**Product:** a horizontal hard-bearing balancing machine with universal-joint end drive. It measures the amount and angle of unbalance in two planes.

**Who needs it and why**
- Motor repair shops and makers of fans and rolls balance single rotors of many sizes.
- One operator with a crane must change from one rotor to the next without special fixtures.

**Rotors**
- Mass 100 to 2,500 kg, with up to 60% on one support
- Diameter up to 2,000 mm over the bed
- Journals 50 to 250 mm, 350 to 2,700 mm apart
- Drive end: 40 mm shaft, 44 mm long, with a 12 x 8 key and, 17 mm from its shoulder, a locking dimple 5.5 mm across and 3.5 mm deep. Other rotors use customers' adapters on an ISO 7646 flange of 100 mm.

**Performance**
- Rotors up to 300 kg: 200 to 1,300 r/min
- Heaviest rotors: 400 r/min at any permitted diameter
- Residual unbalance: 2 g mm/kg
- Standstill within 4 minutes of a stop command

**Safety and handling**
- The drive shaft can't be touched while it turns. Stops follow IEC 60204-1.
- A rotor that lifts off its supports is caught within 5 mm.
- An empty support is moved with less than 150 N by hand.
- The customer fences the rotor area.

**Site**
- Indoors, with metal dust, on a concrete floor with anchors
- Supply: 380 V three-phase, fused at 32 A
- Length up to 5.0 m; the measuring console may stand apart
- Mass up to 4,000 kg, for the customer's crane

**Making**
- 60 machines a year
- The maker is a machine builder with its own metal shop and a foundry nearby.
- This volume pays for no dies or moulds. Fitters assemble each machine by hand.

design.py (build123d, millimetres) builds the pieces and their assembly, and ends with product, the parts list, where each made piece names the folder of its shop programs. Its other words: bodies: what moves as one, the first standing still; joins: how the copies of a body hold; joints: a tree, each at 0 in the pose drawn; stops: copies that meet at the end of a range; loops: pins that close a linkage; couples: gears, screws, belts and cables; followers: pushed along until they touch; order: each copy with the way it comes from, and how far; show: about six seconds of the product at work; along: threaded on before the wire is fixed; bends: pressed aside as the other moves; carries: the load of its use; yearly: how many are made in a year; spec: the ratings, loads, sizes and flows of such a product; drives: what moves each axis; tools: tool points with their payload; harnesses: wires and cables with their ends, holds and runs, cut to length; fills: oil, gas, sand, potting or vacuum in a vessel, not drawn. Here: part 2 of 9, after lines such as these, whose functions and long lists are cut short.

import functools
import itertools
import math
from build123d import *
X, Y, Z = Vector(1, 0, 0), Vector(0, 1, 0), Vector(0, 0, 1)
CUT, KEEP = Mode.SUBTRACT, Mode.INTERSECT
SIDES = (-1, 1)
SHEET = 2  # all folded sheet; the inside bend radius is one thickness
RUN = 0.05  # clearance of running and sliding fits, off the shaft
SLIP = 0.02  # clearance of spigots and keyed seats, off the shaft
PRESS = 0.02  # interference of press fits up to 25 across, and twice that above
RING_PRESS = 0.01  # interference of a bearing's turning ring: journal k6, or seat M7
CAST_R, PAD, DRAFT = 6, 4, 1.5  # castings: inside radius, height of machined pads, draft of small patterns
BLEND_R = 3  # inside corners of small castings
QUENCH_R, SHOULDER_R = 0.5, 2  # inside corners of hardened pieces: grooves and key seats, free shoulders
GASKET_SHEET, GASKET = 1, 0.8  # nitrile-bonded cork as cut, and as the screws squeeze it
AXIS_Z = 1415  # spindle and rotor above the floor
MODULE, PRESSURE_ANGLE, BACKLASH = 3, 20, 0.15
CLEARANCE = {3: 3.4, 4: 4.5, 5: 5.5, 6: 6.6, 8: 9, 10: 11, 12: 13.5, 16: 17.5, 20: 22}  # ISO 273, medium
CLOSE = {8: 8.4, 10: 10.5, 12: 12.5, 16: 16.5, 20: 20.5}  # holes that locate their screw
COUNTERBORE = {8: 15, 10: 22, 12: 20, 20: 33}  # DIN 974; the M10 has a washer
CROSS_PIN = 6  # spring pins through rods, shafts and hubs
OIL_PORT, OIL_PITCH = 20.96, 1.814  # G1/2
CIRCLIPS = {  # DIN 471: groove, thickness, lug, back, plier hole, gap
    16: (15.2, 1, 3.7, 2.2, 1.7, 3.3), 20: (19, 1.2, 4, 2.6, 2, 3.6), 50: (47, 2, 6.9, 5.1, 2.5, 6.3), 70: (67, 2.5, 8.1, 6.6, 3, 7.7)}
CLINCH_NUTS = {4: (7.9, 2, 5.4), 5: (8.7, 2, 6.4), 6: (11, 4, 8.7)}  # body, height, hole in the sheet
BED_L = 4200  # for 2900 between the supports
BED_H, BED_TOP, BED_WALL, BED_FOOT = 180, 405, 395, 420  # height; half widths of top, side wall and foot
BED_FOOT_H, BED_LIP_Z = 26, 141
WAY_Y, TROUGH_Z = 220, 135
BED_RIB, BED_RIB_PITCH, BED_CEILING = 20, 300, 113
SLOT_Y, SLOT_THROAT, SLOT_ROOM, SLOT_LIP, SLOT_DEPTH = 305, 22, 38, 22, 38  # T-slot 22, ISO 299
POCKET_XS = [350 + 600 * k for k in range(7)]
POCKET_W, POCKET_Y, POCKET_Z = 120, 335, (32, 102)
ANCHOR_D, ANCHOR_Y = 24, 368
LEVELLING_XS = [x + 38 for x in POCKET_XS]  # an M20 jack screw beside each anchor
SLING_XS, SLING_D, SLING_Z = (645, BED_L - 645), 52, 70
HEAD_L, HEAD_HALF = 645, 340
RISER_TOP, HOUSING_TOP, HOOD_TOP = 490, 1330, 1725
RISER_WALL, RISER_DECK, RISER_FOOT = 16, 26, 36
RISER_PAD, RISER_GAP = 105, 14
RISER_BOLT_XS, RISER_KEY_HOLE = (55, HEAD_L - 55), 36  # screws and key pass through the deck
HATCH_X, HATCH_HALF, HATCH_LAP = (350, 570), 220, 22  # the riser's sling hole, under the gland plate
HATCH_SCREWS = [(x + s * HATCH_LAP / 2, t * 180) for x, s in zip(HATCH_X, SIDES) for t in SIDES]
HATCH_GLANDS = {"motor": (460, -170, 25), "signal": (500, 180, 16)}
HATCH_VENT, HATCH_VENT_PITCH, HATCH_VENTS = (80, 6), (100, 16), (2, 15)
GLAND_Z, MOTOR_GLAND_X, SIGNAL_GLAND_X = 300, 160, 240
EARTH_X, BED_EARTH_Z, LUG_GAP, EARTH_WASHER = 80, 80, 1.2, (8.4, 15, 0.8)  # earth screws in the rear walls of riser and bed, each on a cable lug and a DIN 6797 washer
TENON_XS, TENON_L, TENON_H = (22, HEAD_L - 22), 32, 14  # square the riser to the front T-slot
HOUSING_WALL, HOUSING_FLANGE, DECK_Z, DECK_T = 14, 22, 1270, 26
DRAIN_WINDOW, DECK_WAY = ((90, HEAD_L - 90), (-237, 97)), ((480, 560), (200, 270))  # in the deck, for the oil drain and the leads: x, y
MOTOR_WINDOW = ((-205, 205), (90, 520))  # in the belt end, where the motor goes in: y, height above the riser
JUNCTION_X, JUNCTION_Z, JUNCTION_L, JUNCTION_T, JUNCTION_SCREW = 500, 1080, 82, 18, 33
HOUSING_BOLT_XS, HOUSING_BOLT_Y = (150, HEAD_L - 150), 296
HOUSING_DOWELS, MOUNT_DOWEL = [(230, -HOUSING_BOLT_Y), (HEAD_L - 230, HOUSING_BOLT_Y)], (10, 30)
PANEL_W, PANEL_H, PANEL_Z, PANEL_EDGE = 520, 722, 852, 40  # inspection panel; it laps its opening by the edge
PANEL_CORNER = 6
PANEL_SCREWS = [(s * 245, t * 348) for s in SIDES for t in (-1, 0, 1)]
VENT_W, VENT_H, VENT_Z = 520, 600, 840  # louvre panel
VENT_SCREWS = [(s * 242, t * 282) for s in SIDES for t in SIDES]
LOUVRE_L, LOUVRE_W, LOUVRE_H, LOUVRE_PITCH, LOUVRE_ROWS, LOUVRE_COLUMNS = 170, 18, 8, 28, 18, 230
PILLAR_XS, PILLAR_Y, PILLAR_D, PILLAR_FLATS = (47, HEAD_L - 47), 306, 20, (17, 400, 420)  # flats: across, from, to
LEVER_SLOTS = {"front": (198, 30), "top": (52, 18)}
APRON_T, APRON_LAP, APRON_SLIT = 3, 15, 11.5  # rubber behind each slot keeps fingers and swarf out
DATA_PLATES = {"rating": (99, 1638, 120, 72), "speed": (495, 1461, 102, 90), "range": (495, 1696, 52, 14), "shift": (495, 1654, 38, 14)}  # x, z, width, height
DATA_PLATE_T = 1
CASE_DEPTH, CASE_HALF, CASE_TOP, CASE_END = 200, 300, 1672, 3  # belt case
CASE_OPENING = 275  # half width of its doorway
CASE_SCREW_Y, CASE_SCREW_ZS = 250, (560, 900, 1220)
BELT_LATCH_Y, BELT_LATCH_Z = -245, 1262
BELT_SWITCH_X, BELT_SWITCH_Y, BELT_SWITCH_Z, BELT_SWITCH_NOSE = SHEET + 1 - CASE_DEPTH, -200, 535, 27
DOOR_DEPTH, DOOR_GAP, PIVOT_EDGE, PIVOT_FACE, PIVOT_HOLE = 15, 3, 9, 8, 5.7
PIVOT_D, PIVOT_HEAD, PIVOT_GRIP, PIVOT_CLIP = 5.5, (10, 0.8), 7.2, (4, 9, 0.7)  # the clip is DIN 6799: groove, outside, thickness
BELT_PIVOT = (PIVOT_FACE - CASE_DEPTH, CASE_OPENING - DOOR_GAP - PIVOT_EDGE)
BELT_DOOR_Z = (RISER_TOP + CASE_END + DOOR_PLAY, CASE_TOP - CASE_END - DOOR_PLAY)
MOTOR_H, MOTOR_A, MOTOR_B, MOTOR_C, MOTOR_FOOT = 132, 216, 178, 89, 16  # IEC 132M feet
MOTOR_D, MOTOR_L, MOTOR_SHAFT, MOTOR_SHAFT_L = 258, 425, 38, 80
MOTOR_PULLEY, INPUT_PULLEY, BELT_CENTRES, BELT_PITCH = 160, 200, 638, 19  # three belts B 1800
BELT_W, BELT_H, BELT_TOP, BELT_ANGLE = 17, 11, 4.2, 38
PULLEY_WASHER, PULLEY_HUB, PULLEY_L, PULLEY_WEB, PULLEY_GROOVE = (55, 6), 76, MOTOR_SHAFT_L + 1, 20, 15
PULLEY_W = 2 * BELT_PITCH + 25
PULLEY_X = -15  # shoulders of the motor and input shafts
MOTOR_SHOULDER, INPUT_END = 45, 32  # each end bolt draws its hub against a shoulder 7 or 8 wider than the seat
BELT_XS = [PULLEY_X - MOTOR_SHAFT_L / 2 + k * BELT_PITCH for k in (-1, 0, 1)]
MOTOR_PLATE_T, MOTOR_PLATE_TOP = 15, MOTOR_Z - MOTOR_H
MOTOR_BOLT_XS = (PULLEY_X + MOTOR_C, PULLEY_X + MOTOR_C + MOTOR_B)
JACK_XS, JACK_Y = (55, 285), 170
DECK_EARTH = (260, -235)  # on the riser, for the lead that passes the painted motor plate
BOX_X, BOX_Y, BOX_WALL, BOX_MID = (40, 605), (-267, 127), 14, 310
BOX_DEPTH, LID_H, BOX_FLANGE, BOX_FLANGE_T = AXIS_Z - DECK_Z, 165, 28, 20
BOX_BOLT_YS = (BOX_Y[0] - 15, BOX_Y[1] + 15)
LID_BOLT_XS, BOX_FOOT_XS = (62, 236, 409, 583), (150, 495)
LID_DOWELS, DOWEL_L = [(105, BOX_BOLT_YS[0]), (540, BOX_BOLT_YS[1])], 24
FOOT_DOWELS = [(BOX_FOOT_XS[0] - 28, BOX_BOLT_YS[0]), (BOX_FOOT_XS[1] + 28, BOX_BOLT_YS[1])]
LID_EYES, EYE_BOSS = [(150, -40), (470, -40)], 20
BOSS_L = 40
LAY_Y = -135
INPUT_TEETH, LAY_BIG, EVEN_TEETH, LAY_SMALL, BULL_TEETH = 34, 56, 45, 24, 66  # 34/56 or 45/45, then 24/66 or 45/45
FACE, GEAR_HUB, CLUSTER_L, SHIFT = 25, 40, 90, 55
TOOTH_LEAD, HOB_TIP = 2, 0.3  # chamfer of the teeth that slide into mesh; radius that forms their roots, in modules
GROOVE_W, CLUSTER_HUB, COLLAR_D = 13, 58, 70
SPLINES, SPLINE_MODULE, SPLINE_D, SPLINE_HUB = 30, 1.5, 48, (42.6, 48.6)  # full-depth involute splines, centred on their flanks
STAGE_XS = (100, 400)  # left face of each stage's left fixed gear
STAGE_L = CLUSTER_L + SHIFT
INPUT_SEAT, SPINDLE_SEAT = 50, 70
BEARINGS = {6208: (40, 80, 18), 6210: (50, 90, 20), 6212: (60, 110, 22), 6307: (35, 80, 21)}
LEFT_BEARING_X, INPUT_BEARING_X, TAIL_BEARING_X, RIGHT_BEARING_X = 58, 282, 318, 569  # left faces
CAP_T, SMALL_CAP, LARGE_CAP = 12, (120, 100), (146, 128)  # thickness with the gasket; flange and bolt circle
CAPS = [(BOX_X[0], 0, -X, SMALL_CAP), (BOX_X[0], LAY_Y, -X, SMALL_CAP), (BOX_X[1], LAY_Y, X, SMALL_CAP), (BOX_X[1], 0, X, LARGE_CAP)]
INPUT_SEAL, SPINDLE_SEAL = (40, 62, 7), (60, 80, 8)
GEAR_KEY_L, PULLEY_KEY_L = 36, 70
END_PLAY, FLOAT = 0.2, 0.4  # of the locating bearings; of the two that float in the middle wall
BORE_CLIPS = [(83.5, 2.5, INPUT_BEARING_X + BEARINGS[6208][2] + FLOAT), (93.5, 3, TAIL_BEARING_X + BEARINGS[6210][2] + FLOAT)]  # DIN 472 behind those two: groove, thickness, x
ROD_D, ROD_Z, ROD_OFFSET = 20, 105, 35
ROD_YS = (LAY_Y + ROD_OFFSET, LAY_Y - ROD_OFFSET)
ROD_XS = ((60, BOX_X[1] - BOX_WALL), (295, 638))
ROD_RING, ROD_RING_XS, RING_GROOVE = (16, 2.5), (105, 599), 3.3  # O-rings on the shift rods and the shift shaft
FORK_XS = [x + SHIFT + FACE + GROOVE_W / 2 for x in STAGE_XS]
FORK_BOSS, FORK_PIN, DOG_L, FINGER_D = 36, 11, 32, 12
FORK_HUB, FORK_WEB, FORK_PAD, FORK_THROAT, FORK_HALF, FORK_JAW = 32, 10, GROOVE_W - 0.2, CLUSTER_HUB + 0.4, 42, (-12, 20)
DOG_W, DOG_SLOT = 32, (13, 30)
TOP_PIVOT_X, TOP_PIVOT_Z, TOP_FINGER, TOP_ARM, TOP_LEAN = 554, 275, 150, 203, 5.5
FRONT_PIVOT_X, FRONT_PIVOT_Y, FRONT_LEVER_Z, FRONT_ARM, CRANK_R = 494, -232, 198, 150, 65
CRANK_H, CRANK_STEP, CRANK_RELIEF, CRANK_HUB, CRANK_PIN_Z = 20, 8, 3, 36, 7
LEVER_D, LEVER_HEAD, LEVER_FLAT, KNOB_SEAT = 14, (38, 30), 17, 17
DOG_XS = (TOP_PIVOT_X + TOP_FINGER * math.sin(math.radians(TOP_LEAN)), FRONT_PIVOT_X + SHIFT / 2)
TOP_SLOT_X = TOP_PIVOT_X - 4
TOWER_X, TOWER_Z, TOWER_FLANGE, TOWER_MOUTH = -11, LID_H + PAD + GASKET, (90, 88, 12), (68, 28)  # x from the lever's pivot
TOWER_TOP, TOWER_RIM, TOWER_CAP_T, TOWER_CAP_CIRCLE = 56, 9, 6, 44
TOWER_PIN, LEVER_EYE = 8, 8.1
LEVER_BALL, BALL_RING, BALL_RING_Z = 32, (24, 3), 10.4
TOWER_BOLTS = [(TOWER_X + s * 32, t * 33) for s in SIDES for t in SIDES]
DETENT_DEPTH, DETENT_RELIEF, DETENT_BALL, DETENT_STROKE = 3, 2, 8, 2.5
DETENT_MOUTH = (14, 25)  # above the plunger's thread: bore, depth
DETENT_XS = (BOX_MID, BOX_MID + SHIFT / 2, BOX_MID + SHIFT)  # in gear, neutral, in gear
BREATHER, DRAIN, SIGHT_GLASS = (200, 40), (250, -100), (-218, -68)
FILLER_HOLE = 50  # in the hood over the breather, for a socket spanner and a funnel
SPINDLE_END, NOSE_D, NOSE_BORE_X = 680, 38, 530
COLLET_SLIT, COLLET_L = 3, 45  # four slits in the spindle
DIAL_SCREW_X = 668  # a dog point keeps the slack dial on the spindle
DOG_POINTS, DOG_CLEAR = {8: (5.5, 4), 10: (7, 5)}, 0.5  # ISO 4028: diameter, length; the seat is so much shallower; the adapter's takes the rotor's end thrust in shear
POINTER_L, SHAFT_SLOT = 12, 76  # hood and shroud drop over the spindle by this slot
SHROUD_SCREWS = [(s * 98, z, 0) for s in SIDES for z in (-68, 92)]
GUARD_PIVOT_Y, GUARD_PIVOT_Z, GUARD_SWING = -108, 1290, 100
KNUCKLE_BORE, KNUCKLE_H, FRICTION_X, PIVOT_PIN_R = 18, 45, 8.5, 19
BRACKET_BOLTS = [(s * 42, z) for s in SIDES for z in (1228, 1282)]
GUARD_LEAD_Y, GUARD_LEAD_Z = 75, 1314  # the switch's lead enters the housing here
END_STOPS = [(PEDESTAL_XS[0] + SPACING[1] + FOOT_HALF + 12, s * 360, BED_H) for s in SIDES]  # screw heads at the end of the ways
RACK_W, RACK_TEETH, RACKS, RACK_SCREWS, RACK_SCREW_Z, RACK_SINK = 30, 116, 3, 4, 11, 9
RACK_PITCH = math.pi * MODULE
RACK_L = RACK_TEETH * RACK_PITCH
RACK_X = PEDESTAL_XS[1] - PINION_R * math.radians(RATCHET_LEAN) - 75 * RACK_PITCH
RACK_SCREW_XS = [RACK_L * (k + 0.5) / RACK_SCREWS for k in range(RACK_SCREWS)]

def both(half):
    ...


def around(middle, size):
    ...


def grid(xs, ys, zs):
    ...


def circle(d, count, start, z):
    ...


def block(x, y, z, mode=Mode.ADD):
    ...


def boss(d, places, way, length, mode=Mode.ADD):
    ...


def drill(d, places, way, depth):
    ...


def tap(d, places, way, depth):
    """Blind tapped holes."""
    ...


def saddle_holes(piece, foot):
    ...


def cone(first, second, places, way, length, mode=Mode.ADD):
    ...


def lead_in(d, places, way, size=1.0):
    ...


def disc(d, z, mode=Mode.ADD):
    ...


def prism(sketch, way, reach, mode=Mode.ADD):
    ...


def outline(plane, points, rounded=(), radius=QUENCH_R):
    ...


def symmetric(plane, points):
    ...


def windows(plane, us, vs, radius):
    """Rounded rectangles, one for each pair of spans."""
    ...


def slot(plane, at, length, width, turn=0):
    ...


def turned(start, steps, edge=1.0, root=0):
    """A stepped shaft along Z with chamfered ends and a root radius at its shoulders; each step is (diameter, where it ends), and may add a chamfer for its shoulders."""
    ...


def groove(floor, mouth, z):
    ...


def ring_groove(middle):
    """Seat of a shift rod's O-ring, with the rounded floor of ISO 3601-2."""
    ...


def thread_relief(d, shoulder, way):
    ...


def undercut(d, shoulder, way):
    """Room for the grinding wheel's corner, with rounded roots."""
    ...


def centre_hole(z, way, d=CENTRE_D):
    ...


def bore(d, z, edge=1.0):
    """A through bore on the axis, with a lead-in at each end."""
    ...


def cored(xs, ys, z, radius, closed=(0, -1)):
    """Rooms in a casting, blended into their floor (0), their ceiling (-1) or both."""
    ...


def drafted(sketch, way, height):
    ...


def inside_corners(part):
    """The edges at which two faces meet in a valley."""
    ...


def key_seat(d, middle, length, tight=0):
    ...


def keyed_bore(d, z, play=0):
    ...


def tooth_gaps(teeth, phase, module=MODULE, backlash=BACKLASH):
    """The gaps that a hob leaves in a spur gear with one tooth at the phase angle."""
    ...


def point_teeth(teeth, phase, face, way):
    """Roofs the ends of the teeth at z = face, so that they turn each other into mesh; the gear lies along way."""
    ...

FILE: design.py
def splined(sizes):
    pitch_d, alpha = SPLINES * SPLINE_MODULE, math.radians(PRESSURE_ANGLE)

    def flank(d):
        slope = math.acos(pitch_d * math.cos(alpha) / d)
        return Vector(d / 2, 0).rotate(Axis.Z, math.degrees(math.pi / 2 / SPLINES + math.tan(alpha) - alpha - math.tan(slope) + slope))

    left = [flank(d) for d in (sizes[0], sum(sizes) / 2, sizes[1])]
    with BuildSketch() as sketch:
        with BuildLine():
            for k in range(SPLINES):
                rising, falling = ([Vector(at.X, s * at.Y).rotate(Axis.Z, 360 * k / SPLINES) for at in left] for s in SIDES)
                ThreePointArc(*rising)
                Line(rising[-1], falling[-1])
                ThreePointArc(*falling)
                Line(falling[0], rising[0].rotate(Axis.Z, 360 / SPLINES))
        make_face()
    return sketch.sketch


def folded(plane, points):
    """Section of bent sheet: one face follows the points, and the metal lies to their left."""
    line = [Vector(p) for p in points]
    lefts = [Z.cross(b - a).normalized() for a, b in zip(line, line[1:])]
    other = [p + (m + n) * (SHEET / (1 + m.dot(n))) for p, m, n in zip(line, lefts[:1] + lefts, lefts + lefts[-1:])]
    with BuildSketch(plane) as sketch:
        Polygon(*line, *reversed(other), align=None)
        for k in range(1, len(line) - 1):
            outer, inner = (line[k], other[k]) if lefts[k - 1].cross(lefts[k]).Z > 0 else (other[k], line[k])
            fillet(sketch.vertices().sort_by_distance(inner)[0], SHEET)
            fillet(sketch.vertices().sort_by_distance(outer)[0], 2 * SHEET)
    return sketch.sketch


def tray(width, height, depth):
    """A panel with its face on z = 0 and four flanges folded down, relieved at the corners."""
    for plane, way, across, along in ((Plane.XZ, Y, width, height), (Plane.YZ, X, height, width)):
        prism(folded(plane, [(across / 2, -depth), (across / 2, 0), (-across / 2, 0), (-across / 2, -depth)]), way, both(along / 2 - 2 * SHEET))


def door(width, height, hinge_side):
    tray(width, height, DOOR_DEPTH)
    drill(PIVOT_HOLE, [(hinge_side * (width / 2 - PIVOT_EDGE), -height / 2, -PIVOT_FACE)], Y, height)


def lock_hole(x, y, turn=0, plane=Plane.XY):
    with BuildSketch(plane) as sketch:
        with Locations((x, y)):
            Circle(19.2 / 2)
            Rectangle(20, 16.2, rotation=turn, mode=KEEP)
    return sketch.sketch


# ---------------------------------------------------------------- bed and headstock


def bed_casting():
    ribs = [BED_RIB / 2, *range(POCKET_XS[0] - BED_RIB_PITCH // 2, BED_L, BED_RIB_PITCH), BED_L - BED_RIB / 2]
    bays = [(a + BED_RIB / 2, b - BED_RIB / 2) for a, b in zip(ribs, ribs[1:])]
    side_bay = (WAY_Y + BED_RIB, BED_WALL - BED_RIB)
    with BuildPart() as casting:
        prism(symmetric(Plane.YZ, [(BED_FOOT, 0), (BED_FOOT, BED_FOOT_H), (BED_WALL, POCKET_Z[0]), (BED_WALL, TROUGH_Z), (BED_TOP, BED_LIP_Z), (BED_TOP, BED_H), (WAY_Y, BED_H), (WAY_Y, TROUGH_Z)]), X, (0, BED_L))
        cored(bays, [both(WAY_Y), side_bay, [-y for y in side_bay]], (0, BED_CEILING), 15, [-1])
        block((0, BED_L), (-WAY_Y, RACK_W - WAY_Y), (TROUGH_Z, BED_H - RACK_W))  # the rack's ledge
        for s in SIDES:
            prism(windows(Plane.XY, [around(x, POCKET_W + 2 * BED_RIB) for x in POCKET_XS], [(s * (POCKET_Y - BED_RIB), s * BED_WALL)], 15), Z, (0, BED_CEILING))
            prism(windows(Plane.XZ, [around(x, POCKET_W) for x in POCKET_XS], [POCKET_Z], 8), Y, (s * POCKET_Y, s * BED_FOOT), CUT)
        drill(SLING_D, grid(SLING_XS, [-BED_FOOT], [SLING_Z]), Y, 2 * BED_FOOT)
    return casting.part


def make_bed():
    with BuildPart() as bed:
        add(bed_casting())
        for s in SIDES:
            block((0, BED_L), around(s * SLOT_Y, SLOT_THROAT), (BED_H - SLOT_LIP, BED_H), CUT)
            block((0, BED_L), around(s * SLOT_Y, SLOT_ROOM), (BED_H - SLOT_DEPTH, BED_H - SLOT_LIP), CUT)
        drill(ANCHOR_D, grid(POCKET_XS, both(ANCHOR_Y), [0]), Z, POCKET_Z[0])
        drill(20, grid(LEVELLING_XS, both(ANCHOR_Y), [0]), Z, POCKET_Z[0])
        tap(8, [(RACK_X + k * RACK_L + x, -WAY_Y, BED_H - RACK_W + RACK_SCREW_Z) for k in range(RACKS) for x in RACK_SCREW_XS], -Y, 18)
        tap(16, END_STOPS, -Z, 30)
        drill(8, [(EARTH_X, BED_WALL, BED_EARTH_Z)], -Y, BED_RIB)
        saddle_holes("Bed", 0)
    return bed.part


def make_rack():
    slope = math.tan(math.radians(PRESSURE_ANGLE))
    top, root = RACK_PITCH / 4 + BACKLASH / 2 + MODULE * slope, RACK_PITCH / 4 + BACKLASH / 2 - 1.25 * MODULE * slope
    with BuildPart() as rack:
        block((0, RACK_L), (0, RACK_W), (0, RACK_W))
        with BuildSketch(Plane.XZ):
            with Locations(*[(k * RACK_PITCH, RACK_W) for k in range(RACK_TEETH + 1)]):
                Polygon((-top, 0), (-root, -2.25 * MODULE), (root, -2.25 * MODULE), (top, 0), align=None)
        extrude(amount=-RACK_W, mode=CUT)
        holes = grid(RACK_SCREW_XS, [RACK_W], [RACK_SCREW_Z])
        drill(CLEARANCE[8], holes, -Y, RACK_W)
        drill(COUNTERBORE[8], holes, -Y, RACK_SINK)
    return rack.part


def riser_casting():
    high, inner = RISER_TOP - BED_H, HEAD_HALF - RISER_WALL
    with BuildPart() as casting:
        prism(windows(Plane.XY, [(0, HEAD_L)], [both(HEAD_HALF)], 4), Z, (0, high))
        cored([(RISER_WALL, HEAD_L - RISER_WALL)], [both(inner)], (0, high - RISER_DECK), 10, [-1])
        prism(windows(Plane.XY, [(4, RISER_PAD), (HEAD_L - RISER_PAD, HEAD_L - 4)], [(s * (WAY_Y + 20), s * (HEAD_HALF - 4)) for s in SIDES], 10), Z, (0, RISER_FOOT))
        block((RISER_PAD, HEAD_L - RISER_PAD), both(HEAD_HALF), (0, RISER_GAP), CUT)
        prism(windows(Plane.XY, [HATCH_X], [both(HATCH_HALF)], 30), Z, (high - RISER_DECK, high), CUT)
    return casting.part


def make_riser():
    high = RISER_TOP - BED_H
    with BuildPart() as riser:
        add(riser_casting())
        drill(CLEARANCE[20], grid(RISER_BOLT_XS, both(SLOT_Y), [0]), Z, RISER_FOOT)
        drill(RISER_KEY_HOLE, grid(RISER_BOLT_XS, both(SLOT_Y), [high]), -Z, RISER_DECK)
        drill(16, grid(HOUSING_BOLT_XS, both(HOUSING_BOLT_Y), [high]) + grid(JACK_XS, both(JACK_Y), [high]), -Z, RISER_DECK)
        drill(25, [(MOTOR_GLAND_X, HEAD_HALF, GLAND_Z - BED_H)], -Y, RISER_WALL)
        drill(6, [(*at, high) for at in HATCH_SCREWS], -Z, RISER_DECK)
        drill(16, [(SIGNAL_GLAND_X, HEAD_HALF, GLAND_Z - BED_H)], -Y, RISER_WALL)
        drill(8, [(EARTH_X, HEAD_HALF, GLAND_Z - BED_H)], -Y, RISER_WALL)
        drill(8, [(*DECK_EARTH, high)], -Z, RISER_DECK)
        drill(MOUNT_DOWEL[0] - PRESS, [(*at, high) for at in HOUSING_DOWELS], -Z, RISER_DECK)
        for x in TENON_XS:
            prism(slot(Plane.XY, (x, -SLOT_Y), TENON_L, SLOT_THROAT - PRESS), Z, (0, TENON_H / 2), CUT)
        saddle_holes("Riser", BED_H)
    return riser.part


def make_gland_plate():
    with BuildPart() as plate:  # shuts the way from the bed's trough to the belts, and lets the motor's air through
        prism(windows(Plane.XY, [(HATCH_X[0] - HATCH_LAP, HATCH_X[1] + HATCH_LAP)], [both(HATCH_HALF + HATCH_LAP)], PANEL_CORNER), Z, (0, SHEET))
        with BuildSketch():
            with Locations((sum(HATCH_X) / 2, 0)), GridLocations(*HATCH_VENT_PITCH, *HATCH_VENTS):
                SlotOverall(*HATCH_VENT)
        extrude(amount=SHEET, mode=CUT)
        drill(CLEARANCE[6], HATCH_SCREWS, Z, SHEET)
        for x, y, d in HATCH_GLANDS.values():
            drill(d + 0.5, [(x, y)], Z, SHEET)
    return plate.part


def housing_casting():
    high, deck, panel, vent = HOUSING_TOP - RISER_TOP, DECK_Z - RISER_TOP, PANEL_Z - RISER_TOP, VENT_Z - RISER_TOP
    room = ([(HOUSING_WALL, HEAD_L - HOUSING_WALL)], [both(HEAD_HALF - HOUSING_WALL)])
    with BuildPart() as casting:
        prism(windows(Plane.XY, [(0, HEAD_L)], [both(HEAD_HALF)], 4), Z, (0, high))
        cored(*room, (HOUSING_FLANGE, deck - DECK_T), 8)
        cored(*room, (deck - PAD, high), 8, [0])
        prism(gear_case_feet(), Z, (deck - PAD, deck))
        boss(24, grid(PILLAR_XS, both(PILLAR_Y), [deck]), -Z, PAD + 1)
        prism(windows(Plane.XY, [(HOUSING_WALL, HEAD_L - HOUSING_WALL)], [both(HOUSING_BOLT_Y - 26)], 20), Z, (0, HOUSING_FLANGE), CUT)
        for (x, y), corner in ((DRAIN_WINDOW, 30), (DECK_WAY, 20)):
            prism(windows(Plane.XY, [x], [y], corner), Z, (deck - DECK_T, deck), CUT)
        prism(windows(Plane.YZ, MOTOR_WINDOW[:1], MOTOR_WINDOW[1:], 30), X, (0, HOUSING_WALL), CUT)
        prism(windows(Plane.XZ, [around(HEAD_L / 2, PANEL_W - 2 * PANEL_EDGE)], [around(panel, PANEL_H - 2 * PANEL_EDGE)], 30), Y, (-HEAD_HALF, HOUSING_WALL - HEAD_HALF), CUT)
        prism(windows(Plane.YZ, [both(VENT_W / 2 - PANEL_EDGE)], [around(vent, VENT_H - 2 * PANEL_EDGE)], 20), X, (HEAD_L - HOUSING_WALL, HEAD_L), CUT)
    return casting.part


def make_housing():
    deck, panel, vent = DECK_Z - RISER_TOP, PANEL_Z - RISER_TOP, VENT_Z - RISER_TOP
    with BuildPart() as housing:
        add(housing_casting())
        prism(windows(Plane.XZ, [around(HEAD_L / 2, PANEL_W + 2)], [(-PANEL_EDGE, panel + PANEL_H / 2 + 1)], PANEL_CORNER + 1), Y, (-HEAD_HALF, SHEET - HEAD_HALF), CUT)
        prism(windows(Plane.YZ, [both(VENT_W / 2 + 1)], [around(vent, VENT_H + 2)], PANEL_CORNER + 1), X, (HEAD_L - SHEET, HEAD_L), CUT)
        drill(CLEARANCE[16], grid(HOUSING_BOLT_XS, both(HOUSING_BOLT_Y), [0]), Z, HOUSING_FLANGE)
        drill(12, grid(BOX_FOOT_XS, BOX_BOLT_YS, [deck]) + grid(PILLAR_XS, both(PILLAR_Y), [deck]), -Z, DECK_T)
        tap(6, [(HEAD_L / 2 + u, SHEET - HEAD_HALF, panel + v) for u, v in PANEL_SCREWS], Y, HOUSING_WALL)
        drill(6, [(HEAD_L, u, vent + v) for u, v in VENT_SCREWS], -X, HOUSING_WALL)
        drill(CLEARANCE[6], grid([0], both(CASE_SCREW_Y), [z - RISER_TOP for z in CASE_SCREW_ZS]), X, HOUSING_WALL)
        drill(4, grid([JUNCTION_X], [HEAD_HALF], around(JUNCTION_Z - RISER_TOP, 2 * JUNCTION_SCREW)), -Y, HOUSING_WALL)
        drill(12, [(HEAD_L, GUARD_LEAD_Y, GUARD_LEAD_Z - RISER_TOP), (HOUSING_WALL, BELT_SWITCH_Y, BELT_SWITCH_Z - RISER_TOP)], -X, HOUSING_WALL)  # glands M12
        drill(MOUNT_DOWEL[0] + SLIP, HOUSING_DOWELS, Z, HOUSING_FLANGE)
        drill(MOUNT_DOWEL[0] - PRESS, [(*at, deck) for at in FOOT_DOWELS], -Z, DECK_T)
        drill(10, [(HEAD_L, y, z - RISER_TOP) for y, z in BRACKET_BOLTS], -X, HOUSING_WALL)
        drill(CLOSE[16], [(HEAD_L, GUARD_PIVOT_Y, GUARD_PIVOT_Z - RISER_TOP)], -X, HOUSING_WALL)
        drill(CROSS_PIN, [(HEAD_L, GUARD_PIVOT_Y - PIVOT_PIN_R, GUARD_PIVOT_Z - RISER_TOP)], -X, HOUSING_WALL)
        saddle_holes("Housing", RISER_TOP)
    return housing.part


def make_inspection_panel():
    with BuildPart() as panel:
        prism(windows(Plane.XY, [both(PANEL_W / 2)], [both(PANEL_H / 2)], PANEL_CORNER), Z, (-SHEET, 0))
        drill(CLEARANCE[6], PANEL_SCREWS, -Z, SHEET)
    return panel.part


def louvre():
    with BuildPart() as form:
        prism(outline(Plane.YZ, [(-LOUVRE_W / 2, 0), (LOUVRE_W / 2, 0), (-LOUVRE_W / 2, LOUVRE_H)]), X, both(LOUVRE_L / 2))
        prism(symmetric(Plane.XZ, [(LOUVRE_L / 2, 0), (LOUVRE_L / 2 - LOUVRE_H, LOUVRE_H)]), Y, both(LOUVRE_W), KEEP)
    return form.part


def make_louvre_panel():
    form = louvre()
    with BuildPart() as panel:
        prism(windows(Plane.XY, [both(VENT_W / 2)], [both(VENT_H / 2)], PANEL_CORNER), Z, (-SHEET, 0))
        with GridLocations(LOUVRE_COLUMNS, LOUVRE_PITCH, 2, LOUVRE_ROWS):
            add(form)
            add(Pos(0, 0, -SHEET) * form, mode=CUT)
        drill(CLEARANCE[6], VENT_SCREWS, -Z, SHEET)
    return panel.part


def make_hood():
    high = HOOD_TOP - HOUSING_TOP
    with BuildPart() as hood:
        prism(folded(Plane.YZ, [(HEAD_HALF, 0), (HEAD_HALF, high), (-HEAD_HALF, high), (-HEAD_HALF, 0)]), X, (0, HEAD_L))
        prism(slot(Plane.XZ, (FRONT_PIVOT_X, AXIS_Z + FRONT_LEVER_Z - HOUSING_TOP), *LEVER_SLOTS["front"]), Y, (-HEAD_HALF, SHEET - HEAD_HALF), CUT)
        prism(slot(Plane.XY, (TOP_SLOT_X, ROD_YS[0]), *LEVER_SLOTS["top"]), Z, (high - SHEET, high), CUT)
        drill(CLEARANCE[12], grid(PILLAR_XS, both(PILLAR_Y), [high]), -Z, SHEET)
        drill(FILLER_HOLE, [(*BREATHER, high)], -Z, SHEET)
    return hood.part


def apron(name):
    length, width = LEVER_SLOTS[name]
    with BuildPart() as sheet:
        prism(slot(Plane.XY, (0, 0), length + 2 * APRON_LAP, width + 2 * APRON_LAP), Z, (0, APRON_T))
        prism(slot(Plane.XY, (0, 0), length, APRON_SLIT), Z, (0, APRON_T), CUT)
    return sheet.part


def make_front_apron():
    return apron("front")


def make_top_apron():
    return apron("top")


def make_hood_end(sight=False):
    high, axis = HOOD_TOP - HOUSING_TOP - SHEET, AXIS_Z - HOUSING_TOP
    with BuildPart() as end:
        block(both(HEAD_HALF - SHEET), (0, high), (0, SHEET))
        fillet(end.edges().filter_by(Axis.Z).group_by(Axis.Y)[-1], SHEET)
        prism(slot(Plane.XY, (0, 0), 2 * axis + SHAFT_SLOT, SHAFT_SLOT, 90), Z, (0, SHEET), CUT)  # drops over the shaft
        if sight:
            prism(slot(Plane.XY, (SIGHT_GLASS[0], 0), 2 * (axis + SIGHT_GLASS[1]) + 40, 40, 90), Z, (0, SHEET), CUT)  # the oil level is read from the belt door
        else:
            drill(CLINCH_NUTS[4][2], [Y * axis + at for at in SHROUD_SCREWS], Z, SHEET)
    return end.part


def make_hood_belt_end():
    return make_hood_end(sight=True)


def make_hood_pillar():
    high, (flats, *span) = HOOD_TOP - SHEET - DECK_Z, PILLAR_FLATS
    with BuildPart() as pillar:
        turned(-22, [(12, 0), (PILLAR_D, high, 0.5), (12, high + 14)], 1.2)
        thread_relief(12, 0, -1)
        thread_relief(12, high, 1)
        for s in SIDES:
            block((s * flats / 2, s * PILLAR_D), both(PILLAR_D), span, CUT)  # for a spanner
    return pillar.part


def data_plate(name):
    _, _, width, height = DATA_PLATES[name]
    with BuildPart() as plate:
        prism(windows(Plane.XY, [both(width / 2)], [both(height / 2)], 3), Z, (0, DATA_PLATE_T))
    return plate.part


def make_rating_plate():
    return data_plate("rating")


def make_speed_plate():
    return data_plate("speed")


def make_range_plate():
    return data_plate("range")


def make_shift_plate():
    return data_plate("shift")


def belt_case_wall(side, points):
    with BuildPart() as wall:
        prism(folded(Plane.XY, points), Z, (CASE_END, CASE_TOP - RISER_TOP - CASE_END))
        drill(CLINCH_NUTS[6][2], [(0, side * CASE_SCREW_Y, z - RISER_TOP) for z in CASE_SCREW_ZS], -X, SHEET)
    return wall.part


def make_belt_case_front():
    rebate = DOOR_DEPTH - CASE_DEPTH  # the door shuts on this lip
    return belt_case_wall(-1, [(rebate, 17 - CASE_OPENING), (rebate, -CASE_OPENING), (-CASE_DEPTH, -CASE_OPENING), (-CASE_DEPTH, -CASE_HALF), (0, -CASE_HALF), (0, 15 - CASE_SCREW_Y)])


def make_belt_case_rear():
    return belt_case_wall(1, [(0, CASE_SCREW_Y - 15), (0, CASE_HALF), (-CASE_DEPTH, CASE_HALF), (-CASE_DEPTH, CASE_OPENING)])


def make_belt_case_end():
    with BuildPart() as end:
        prism(windows(Plane.XY, [(-CASE_DEPTH, 0)], [both(CASE_HALF)], 2 * SHEET), Z, (0, CASE_END))
        drill(PIVOT_HOLE, [BELT_PIVOT], Z, CASE_END)
    return end.part


def make_belt_door():
    with BuildPart() as panel:
        door(2 * (CASE_OPENING - DOOR_GAP), BELT_DOOR_Z[1] - BELT_DOOR_Z[0], -1)
        prism(lock_hole(-BELT_LATCH_Y, BELT_LATCH_Z - sum(BELT_DOOR_Z) / 2), Z, (-SHEET, 0), CUT)
    return panel.part


def make_door_pivot():
    (head, high), (floor, _, clip) = PIVOT_HEAD, PIVOT_CLIP
    with BuildPart() as pivot:  # a clip inside the door keeps it
        turned(-PIVOT_GRIP - 3, [(PIVOT_D, 0), (head, high)], 0.3)
        groove(floor, head, (-PIVOT_GRIP - clip - 0.1, -PIVOT_GRIP))
    return pivot.part


def make_switch_bracket():
    high = BELT_SWITCH_Z - RISER_TOP - CASE_END
    with BuildPart() as bracket:
        prism(folded(Plane.XZ, [(0, high + 16), (0, 0), (30, 0)]), Y, both(16))
        drill(CLOSE[12], [(0, 0, high)], X, SHEET)
    return bracket.part


def make_motor_plate():
    with BuildPart() as plate:
        prism(windows(Plane.XY, [(JACK_XS[0] - 28, JACK_XS[1] + 28)], [both(JACK_Y + 28)], 15), Z, (-MOTOR_PLATE_T, 0))
        drill(CLEARANCE[16], grid(JACK_XS, both(JACK_Y), [0]), -Z, MOTOR_PLATE_T)
        drill(CLEARANCE[10], grid(MOTOR_BOLT_XS, both(MOTOR_A / 2), [0]), -Z, MOTOR_PLATE_T)
    return plate.part


def pulley_recesses(pitch_d):
    """Section of the two cast recesses between hub and rim."""
    hub, rim, middle = PULLEY_HUB / 2 + 3, pitch_d / 2 + BELT_TOP - PULLEY_GROOVE - 7, MOTOR_SHAFT_L / 2
    with BuildSketch(Plane.XZ) as section:
        for s in SIDES:
            floor, mouth = middle + s * PULLEY_WEB / 2, middle + s * (PULLEY_L / 2 + PAD)
            Polygon(*[(hub, mouth), (hub + 2, floor), (rim - 2, floor), (rim, mouth)][::s], align=None)
        fillet([corner for corner in section.vertices() if abs(corner.Y - middle) < PULLEY_WEB], CAST_R)
    return section.sketch


def pulley(pitch_d, seat):
    rim, middle = pitch_d / 2 + BELT_TOP, MOTOR_SHAFT_L / 2
    faces, floor = around(middle, PULLEY_W), BELT_W / 2 - PULLEY_GROOVE * math.tan(math.radians(BELT_ANGLE / 2))
    with BuildPart() as wheel:  # section B grooves, ISO 4183
        turned(0, [(PULLEY_HUB, faces[0]), (2 * rim, faces[1], 1), (PULLEY_HUB, PULLEY_L)])
        revolve(pulley_recesses(pitch_d), Axis.Z, mode=CUT)
        for z in (middle - BELT_PITCH, middle, middle + BELT_PITCH):
            revolve(outline(Plane.XZ, [(rim, z - BELT_W / 2), (rim, z + BELT_W / 2), (rim - PULLEY_GROOVE, z + floor), (rim - PULLEY_GROOVE, z - floor)]), Axis.Z, mode=CUT)
        keyed_bore(seat, (0, PULLEY_L))
    return wheel.part


def make_motor_pulley():
    return pulley(MOTOR_PULLEY, MOTOR_SHAFT)


def make_input_pulley():
    return pulley(INPUT_PULLEY, INPUT_END)


def make_pulley_washer():
    return make_ring(CLEARANCE[12], *PULLEY_WASHER)


# ---------------------------------------------------------------- gearbox


def gearbox_shell(side, height):
    """Walls, parting flange and bearing bosses of the case (side -1) or the lid (side 1); liquid sealant closes their joint."""
    bays = [(BOX_X[0] + BOX_WALL, BOX_MID - BOX_WALL / 2), (BOX_MID + BOX_WALL / 2, BOX_X[1] - BOX_WALL)]
    flange = (BOX_Y[0] - BOX_FLANGE, BOX_Y[1] + BOX_FLANGE)
    prism(windows(Plane.XY, [BOX_X], [BOX_Y], 10), Z, (0, side * height))
    prism(windows(Plane.XY, [BOX_X], [flange], 10), Z, (0, side * BOX_FLANGE_T))
    cored(bays, [(BOX_Y[0] + BOX_WALL, BOX_Y[1] - BOX_WALL)], (0, side * (height - BOX_WALL)), 8, [-1 if side > 0 else 0])
    boss(SMALL_CAP[0], [(BOX_X[0], 0, 0), (BOX_X[0], LAY_Y, 0), (BOX_X[1] - BOSS_L, LAY_Y, 0)], X, BOSS_L)
    boss(LARGE_CAP[0], [(BOX_X[1], 0, 0)], -X, BOSS_L)
    boss(SMALL_CAP[0], [(BOX_MID - 34, 0, 0)], X, 70)
    block(BOX_X, flange, (0, side * height), KEEP)


def gearbox_bores(side):
    small, tail, large = (BEARINGS[n][1] for n in (6208, 6210, 6212))
    left, wide = grid([BOX_X[0]], [0, LAY_Y], [0]), BEARINGS[6208][2]
    drill(small - 10, left, X, BOX_X[1] - BOX_X[0])
    drill(small, left, X, LEFT_BEARING_X + wide - BOX_X[0])
    for d, shoulder in ((small, INPUT_BEARING_X - FLOAT), (tail, TAIL_BEARING_X - FLOAT)):
        drill(d, [(shoulder, 0, 0)], X, BOX_X[1] - shoulder)
    for d, thick, x in BORE_CLIPS:
        drill(d, [(x, 0, 0)], X, thick + 0.15)
    drill(small, [(BOX_X[1], LAY_Y, 0)], -X, BOX_X[1] - RIGHT_BEARING_X + END_PLAY)
    drill(large - 10, [(BOX_X[1], 0, 0)], -X, BOSS_L)
    drill(large, [(BOX_X[1], 0, 0)], -X, BOX_X[1] - RIGHT_BEARING_X)
    drill(CLEARANCE[12], grid(BOX_FOOT_XS, BOX_BOLT_YS, [0]), Z * side, BOX_FLANGE_T)  # a long key reaches the foot screws through both flanges
    for x, y, way, (_, bolts) in CAPS:
        tap(8, [(x, y + s * bolts / math.sqrt(8), side * bolts / math.sqrt(8)) for s in SIDES], -way, 20)


def gear_case_feet():
    return windows(Plane.XY, [around(x, 90) for x in BOX_FOOT_XS], [(BOX_Y[0] - BOX_FLANGE, BOX_Y[0] + 12), (BOX_Y[1] - 12, BOX_Y[1] + BOX_FLANGE)], 8)


def gear_case_casting():
    with BuildPart() as casting:
        gearbox_shell(-1, BOX_DEPTH)
        prism(gear_case_feet(), Z, (-BOX_DEPTH, BOX_FLANGE_T - BOX_DEPTH))
        prism(windows(Plane.YZ, [(-200, 60)], [(BOX_WALL - BOX_DEPTH, -85)], 15), X, around(BOX_MID, BOX_WALL), CUT)  # oil passes between the bays
    return casting.part


def make_gear_case():
    with BuildPart() as case:
        add(gear_case_casting())
        gearbox_bores(-1)
        drill(12, grid(LID_BOLT_XS, BOX_BOLT_YS, [0]), -Z, BOX_FLANGE_T)
        drill(8 - PRESS, LID_DOWELS, -Z, BOX_FLANGE_T)
        drill(MOUNT_DOWEL[0] + SLIP, [(*at, -BOX_DEPTH) for at in FOOT_DOWELS], Z, BOX_FLANGE_T)
        drill(CLEARANCE[12], grid(BOX_FOOT_XS, BOX_BOLT_YS, [-BOX_DEPTH]), Z, BOX_FLANGE_T)
        drill(OIL_PORT, [(*DRAIN, -BOX_DEPTH)], Z, BOX_WALL)
        drill(OIL_PORT, [(BOX_X[0], *SIGHT_GLASS)], X, BOX_WALL)
    return case.part

def gear_lid_casting():
    guides = [  # of each shift rod; their ends stop fork and dog
        [(BOX_X[0], FORK_XS[0] - FORK_BOSS / 2 - SHIFT), around(BOX_MID, 30)],
        [(BOX_MID - 15, FORK_XS[1] - FORK_BOSS / 2 - SHIFT), (DOG_XS[1] + DOG_L / 2, BOX_X[1])],
    ]
    with BuildPart() as casting:
        gearbox_shell(1, LID_H)
        for y, spans in zip(ROD_YS, guides):
            for x in spans:
                prism(windows(Plane.YZ, [around(y, 36)], [(ROD_Z - 18, LID_H)], 12), X, x)
        boss(40, [(FRONT_PIVOT_X, FRONT_PIVOT_Y, LID_H)], Z, FRONT_LEVER_Z - LEVER_HEAD[1] / 2 - LID_H)
        boss(40, [(*at, LID_H) for at in LID_EYES], Z, EYE_BOSS)
        boss(40, [(*BREATHER, LID_H)], Z, PAD)
        prism(Pos(TOP_PIVOT_X, ROD_YS[0]) * tower_foot(), Z, (LID_H, LID_H + PAD))
    return casting.part


def make_gear_lid():
    tower, ceiling = Vector(TOP_PIVOT_X, ROD_YS[0]), LID_H - BOX_WALL
    seat = (FRONT_PIVOT_X, FRONT_PIVOT_Y, FRONT_LEVER_Z - LEVER_HEAD[1] / 2)
    with BuildPart() as lid:
        add(gear_lid_casting())
        gearbox_bores(1)
        for x, y, way in zip(BOX_X, ROD_YS, (X, -X)):
            drill(ROD_D, [(x, y, ROD_Z)], way, BOX_MID)
            lead_in(ROD_D, [(x, y, ROD_Z)], way)
        drill(ROD_D, [seat], -Z, seat[2] - ceiling)
        lead_in(ROD_D, [seat], -Z)
        drill(CRANK_HUB + 2, [(*seat[:2], ceiling)], -Z, CAST_R)
        drill(12, grid([BOX_MID], ROD_YS, [ROD_Z]), Z, LID_H)
        drill(DETENT_MOUTH[0], grid([BOX_MID], ROD_YS, [LID_H]), -Z, DETENT_MOUTH[1])
        prism(slot(Plane.XY, tower + X * TOWER_X, *TOWER_MOUTH), Z, (ceiling, LID_H + PAD), CUT)
        drill(8, [tower + Vector(*at, ceiling) for at in TOWER_BOLTS], Z, BOX_WALL + PAD)
        drill(OIL_PORT, [(*BREATHER, ceiling)], Z, BOX_WALL + PAD)
        tap(12, [(*at, LID_H + EYE_BOSS) for at in LID_EYES], -Z, 23.5)
        drill(CLEARANCE[12], grid(LID_BOLT_XS, BOX_BOLT_YS, [0]), Z, BOX_FLANGE_T)
        drill(8 + SLIP, LID_DOWELS, Z, BOX_FLANGE_T)
    return lid.part


def bearing_cap(cap, seat, spigot, seal=None):
    """Flange on its gasket above z = 0, spigot down to the outer ring; seal: shaft, outside, width."""
    with BuildPart() as part:
        turned(END_PLAY - spigot, [(seat - RUN, GASKET), (cap[0], CAP_T)])
        disc(seat - 10, (-spigot, 0), CUT)
        if seal:
            disc(seal[1], (0, seal[2]), CUT)
            lead_in(seal[1], [(0, 0, 0)], Z, 0.8)
            disc(seal[0] + 2, (0, CAP_T), CUT)
        drill(CLEARANCE[8], circle(cap[1], 4, 45, 0), Z, CAP_T)
    return part.part


def make_cap_gasket(cap=SMALL_CAP, bearing=6208):
    with BuildPart() as gasket:
        disc(cap[0], (0, GASKET_SHEET))
        disc(BEARINGS[bearing][1] + 0.5, (0, GASKET_SHEET), CUT)
        drill(CLEARANCE[8], circle(cap[1], 4, 45, 0), Z, GASKET_SHEET)
    return gasket.part


def make_spindle_gasket():
    return make_cap_gasket(LARGE_CAP, 6212)


def make_input_cap():
    return bearing_cap(SMALL_CAP, BEARINGS[6208][1], LEFT_BEARING_X - BOX_X[0], INPUT_SEAL)


def make_blind_cap():
    return bearing_cap(SMALL_CAP, BEARINGS[6208][1], LEFT_BEARING_X - BOX_X[0])


def make_spindle_cap():
    return bearing_cap(LARGE_CAP, BEARINGS[6212][1], BOX_X[1] - RIGHT_BEARING_X - BEARINGS[6212][2], SPINDLE_SEAL)


def gear_seats(d, stage):
    """Key seats, undercuts and circlip grooves for the two fixed gears of a stage."""
    floor, width = CIRCLIPS[d][:2]
    for shoulder, way in gear_shoulders(stage):
        key_seat(d, shoulder + way * GEAR_HUB / 2, GEAR_KEY_L)
        undercut(d, shoulder, way)
        groove(floor, d, (shoulder + way * GEAR_HUB, shoulder + way * (GEAR_HUB + width + 0.15)))


def gear_shoulders(stage):
    return [(STAGE_XS[stage] + FACE, -1), (STAGE_XS[stage] + STAGE_L - FACE, 1)]


def make_input_shaft():
    journal, _, width = BEARINGS[6208]
    (left, _), (right, _) = gear_shoulders(0)
    start, seat = PULLEY_X - MOTOR_SHAFT_L, INPUT_SEAT - SLIP
    with BuildPart() as shaft:
        turned(start, [(INPUT_END - SLIP, PULLEY_X), (journal + RING_PRESS, LEFT_BEARING_X + width, 0.5), (seat, left, 0.5), (INPUT_SEAT + 8, right, 0.5),
                       (seat, INPUT_BEARING_X, 0.5), (journal + RING_PRESS, INPUT_BEARING_X + width)])
        undercut(journal, LEFT_BEARING_X + width, -1)
        undercut(journal, INPUT_BEARING_X, 1)
        undercut(INPUT_END, PULLEY_X, -1)
        gear_seats(INPUT_SEAT, 0)
        key_seat(INPUT_END, BELT_XS[1], PULLEY_KEY_L)
        tap(12, [(0, 0, start)], Z, 28)
        centre_hole(INPUT_BEARING_X + width, -1)
    return shaft.part


def make_layshaft():
    journal, _, width = BEARINGS[6208]
    left, end = LEFT_BEARING_X + width, RIGHT_BEARING_X + width
    with BuildPart() as shaft:
        turned(LEFT_BEARING_X, [(journal + RING_PRESS, left), (SPLINE_D, RIGHT_BEARING_X, 0.5), (journal + RING_PRESS, end)])
        prism(tooth_gaps(SPLINES, 0, SPLINE_MODULE, 2 * RUN), Z, (left, RIGHT_BEARING_X), CUT)
        for shoulder, face, way in ((left, LEFT_BEARING_X, -1), (RIGHT_BEARING_X, end, 1)):
            undercut(journal, shoulder, way)
            centre_hole(face, -way)
    return shaft.part


def make_spindle():
    tail, _, width = BEARINGS[6210]
    journal, seat = BEARINGS[6212][0], SPINDLE_SEAT - SLIP
    (left, _), (right, _) = gear_shoulders(1)
    with BuildPart() as spindle:
        turned(TAIL_BEARING_X, [(tail + RING_PRESS, TAIL_BEARING_X + width), (tail + 9, TAIL_BEARING_X + width + 8), (seat, left, 1), (SPINDLE_SEAT + 8, right, 0.5),
                                (seat, RIGHT_BEARING_X, 0.5), (journal + RING_PRESS, SPINDLE_END)], 1.5)
        fillet([edge for edge in inside_corners(spindle.part) if TAIL_BEARING_X + width < edge.center().Z < left], SHOULDER_R)
        undercut(tail, TAIL_BEARING_X + width, -1)
        undercut(journal, RIGHT_BEARING_X, 1)
        centre_hole(TAIL_BEARING_X, 1)
        gear_seats(SPINDLE_SEAT, 1)
        disc(NOSE_D, (NOSE_BORE_X, SPINDLE_END), CUT)
        lead_in(NOSE_D, [(0, 0, SPINDLE_END)], -Z)
        prism(drive_key_outline(0, 0), Y, (0, journal), CUT)
        drill(DOG_POINTS[10][0], [(0, 0, DIAL_SCREW_X)], -Y, journal)
        for across in itertools.permutations((COLLET_SLIT / 2, journal)):
            block(*map(both, across), (SPINDLE_END - COLLET_L, SPINDLE_END), CUT)
    return spindle.part


def fixed_gear(teeth, seat, way):
    """The toothed face lies against the shaft's shoulder at z = 0, the hub runs on along way."""
    with BuildPart() as gear:
        turned(min(0, way * GEAR_HUB), [(MODULE * (teeth + 2), max(0, way * FACE), TOOTH_LEAD), (seat + 26, max(way * FACE, way * GEAR_HUB))][::way], TOOTH_LEAD, SHOULDER_R)
        keyed_bore(seat, (0, way * GEAR_HUB))
        prism(tooth_gaps(teeth, 180), Z, (0, way * FACE), CUT)
        point_teeth(teeth, 180, 0, way)
    return gear.part


def make_input_pinion():
    return fixed_gear(INPUT_TEETH, INPUT_SEAT, -1)


def make_input_gear():
    return fixed_gear(EVEN_TEETH, INPUT_SEAT, 1)


def make_spindle_gear():
    return fixed_gear(EVEN_TEETH, SPINDLE_SEAT, -1)


def make_bull_gear():
    return fixed_gear(BULL_TEETH, SPINDLE_SEAT, 1)


def cluster(large, small):
    with BuildPart() as gears:
        turned(0, [(MODULE * (large + 2), FACE, TOOTH_LEAD), (CLUSTER_HUB, FACE + GROOVE_W), (COLLAR_D, FACE + GROOVE_W + 5), (CLUSTER_HUB, CLUSTER_L - FACE),
                   (MODULE * (small + 2), CLUSTER_L, TOOTH_LEAD)], TOOTH_LEAD, QUENCH_R)
        bore(SPLINE_HUB[0], (0, CLUSTER_L))
        prism(splined(SPLINE_HUB), Z, (0, CLUSTER_L), CUT)
        prism(tooth_gaps(large, 180 / large), Z, (0, FACE), CUT)
        prism(tooth_gaps(small, 180 / small), Z, (CLUSTER_L - FACE, CLUSTER_L), CUT)
        point_teeth(large, 180 / large, 0, 1)
        point_teeth(small, 180 / small, CLUSTER_L, -1)
    return gears.part


def fork_outline(throat):
    low, high = FORK_JAW
    jaws = [(-26, 55), (-FORK_HALF, high), (-FORK_HALF, low), (FORK_HALF, low), (FORK_HALF, high), (4, 55)]  # about the layshaft
    with BuildSketch() as sketch:
        Polygon((12, 0), (-12, 0), *[(ROD_OFFSET + u, v - ROD_Z) for u, v in jaws], align=None)
        with Locations((ROD_OFFSET, -ROD_Z - 20)):
            SlotCenterToCenter(40, throat, rotation=90, mode=CUT)
    return sketch.sketch


def make_first_cluster():
    return cluster(LAY_BIG, EVEN_TEETH)


def make_second_cluster():
    return cluster(EVEN_TEETH, LAY_SMALL)


def make_shift_fork():
    with BuildPart() as fork:
        prism(fork_outline(FORK_THROAT), Z, both(FORK_PAD / 2))
        for s in SIDES:
            block(both(ROD_Z), (FORK_JAW[1] - ROD_Z, 0), (s * FORK_WEB / 2, s * FORK_PAD), CUT)  # only the jaws' pads rub
            cone(FORK_HUB, FORK_HUB - 1, [(0, 0, 0)], Z * s, FORK_BOSS / 2)
        bore(ROD_D, both(FORK_BOSS / 2), 0.5)
        drill(CROSS_PIN, [(0, -FORK_HUB / 2, FORK_PIN)], Y, FORK_HUB)
    return fork.part


def make_shift_dog():
    with BuildPart() as dog:
        block(both(DOG_W / 2), (-DOG_W / 2, DOG_SLOT[1]), both(DOG_L / 2))
        block(both(DOG_W / 2), DOG_SLOT, both(FINGER_D / 2 + RUN), CUT)
        bore(ROD_D, both(DOG_L / 2), 0.5)
        drill(CROSS_PIN, [(0, -DOG_W / 2, 0)], Y, DOG_W)
    return dog.part


def shift_rod(k):
    r = ROD_D / 2
    with BuildPart() as rod:
        turned(ROD_XS[k][0], [(ROD_D - RUN, ROD_XS[k][1])])
        ring_groove(ROD_RING_XS[k])
        for z in DETENT_XS:
            prism(outline(Plane.YZ, [(r, z - DETENT_DEPTH), (r, z + DETENT_DEPTH), (r - DETENT_DEPTH, z)]), X, both(r), CUT)
            drill(DETENT_RELIEF, [(-r, r - DETENT_DEPTH + DETENT_RELIEF / 2, z)], X, ROD_D)
        drill(CROSS_PIN, grid([0], [-r], [FORK_XS[k] + SIDES[k] * FORK_PIN, DOG_XS[k]]), Y, ROD_D)
    return rod.part


def make_first_shift_rod():
    return shift_rod(0)


def make_second_shift_rod():
    return shift_rod(1)


def tower_foot():
    return windows(Plane.XY, [around(TOWER_X, TOWER_FLANGE[0])], [around(0, TOWER_FLANGE[1])], 10)


def tower_horn(foot, neck, z):
    """Rises from an oval over the lid's opening to a round neck under the pivot."""
    with BuildPart() as horn:
        with BuildSketch(Plane.XY.offset(z[0])):
            with Locations((TOWER_X, 0)):
                Ellipse(foot[0] / 2, foot[1] / 2)
        with BuildSketch(Plane.XY.offset(z[1])):
            Circle(neck / 2)
        loft(ruled=True)
    return horn.part


def tower_body():
    top = TOP_PIVOT_Z - TOWER_Z + TOWER_RIM
    with BuildPart() as body:
        drafted(tower_foot(), Z, TOWER_FLANGE[2] + 2)
        cone(TOWER_TOP + 5, TOWER_TOP, [(0, 0, 0)], Z, top)
        add(tower_horn((TOWER_FLANGE[0] - 6, TOWER_TOP - 8), TOWER_TOP - 8, (TOWER_FLANGE[2], top - 3 * TOWER_RIM)))
        fillet(inside_corners(body.part), BLEND_R)
    return body.part


def tower_core():
    neck = TOP_PIVOT_Z - TOWER_Z - LEVER_BALL / 2
    return tower_horn(TOWER_MOUTH, TOWER_MOUTH[1] - 2, (0, neck))


def make_lever_tower():
    pivot = TOP_PIVOT_Z - TOWER_Z
    with BuildPart() as tower:
        add(tower_body())
        add(tower_core(), mode=CUT)
        disc(LEVER_BALL + 0.1, (pivot - LEVER_BALL / 2 - 1, pivot + TOWER_RIM), CUT)
        drill(TOWER_PIN - PRESS, [(0, -TOWER_TOP, pivot)], Y, 2 * TOWER_TOP)  # below the O-ring, so its pin is solid
        tap(4, circle(TOWER_CAP_CIRCLE, 4, 45, pivot + TOWER_RIM), -Z, 8)
        drill(CLEARANCE[8], TOWER_BOLTS, Z, TOWER_FLANGE[2])
        drill(COUNTERBORE[8], [(*at, TOWER_FLANGE[2]) for at in TOWER_BOLTS], Z, PAD)
    return tower.part


def make_tower_gasket():
    with BuildPart() as gasket:
        prism(tower_foot(), Z, (0, GASKET_SHEET))
        prism(slot(Plane.XY, (TOWER_X, 0), *TOWER_MOUTH), Z, (0, GASKET_SHEET), CUT)
        drill(CLEARANCE[8], TOWER_BOLTS, Z, GASKET_SHEET)
    return gasket.part


def make_tower_cap():
    inside, cord = BALL_RING
    with BuildPart() as cap:  # presses an O-ring on the lever's ball
        turned(0, [(TOWER_TOP, TOWER_CAP_T)], 0.5)
        disc(inside + 2 * cord, (0, BALL_RING_Z + cord / 2 - TOWER_RIM), CUT)
        disc(inside + 1, (0, TOWER_CAP_T), CUT)
        drill(CLEARANCE[4], circle(TOWER_CAP_CIRCLE, 4, 45, 0), Z, TOWER_CAP_T)
    return cap.part


def make_lever_ball():
    half = LEVER_BALL / 2 - 3
    with BuildPart() as ball:
        Sphere(LEVER_BALL / 2)
        disc(2 * LEVER_BALL, both(half), KEEP)
        bore(LEVER_D - PRESS, both(half), 0.5)
        drill(LEVER_EYE, [(0, -LEVER_BALL, 0)], Y, 2 * LEVER_BALL)
    return ball.part


def make_top_lever():
    seat, flank = TOP_ARM - KNOB_SEAT, Vector(FINGER_D / 2, 0).rotate(Axis.Z, 25)
    with BuildPart() as lever:
        turned(-TOP_FINGER, [(9, 18 - TOP_FINGER), (LEVER_D, seat, 0.5), (10, TOP_ARM - 2)])
        thread_relief(10, seat, 1)
        with Locations((0, 0, -TOP_FINGER)):
            Sphere(FINGER_D / 2)
        cone(2 * flank.X, 0, [(0, 0, flank.Y - TOP_FINGER)], Z, flank.X**2 / flank.Y)  # the finger's ball runs out into its neck
        drill(LEVER_EYE, [(0, -LEVER_D, 0)], Y, 2 * LEVER_D)
    return lever.part
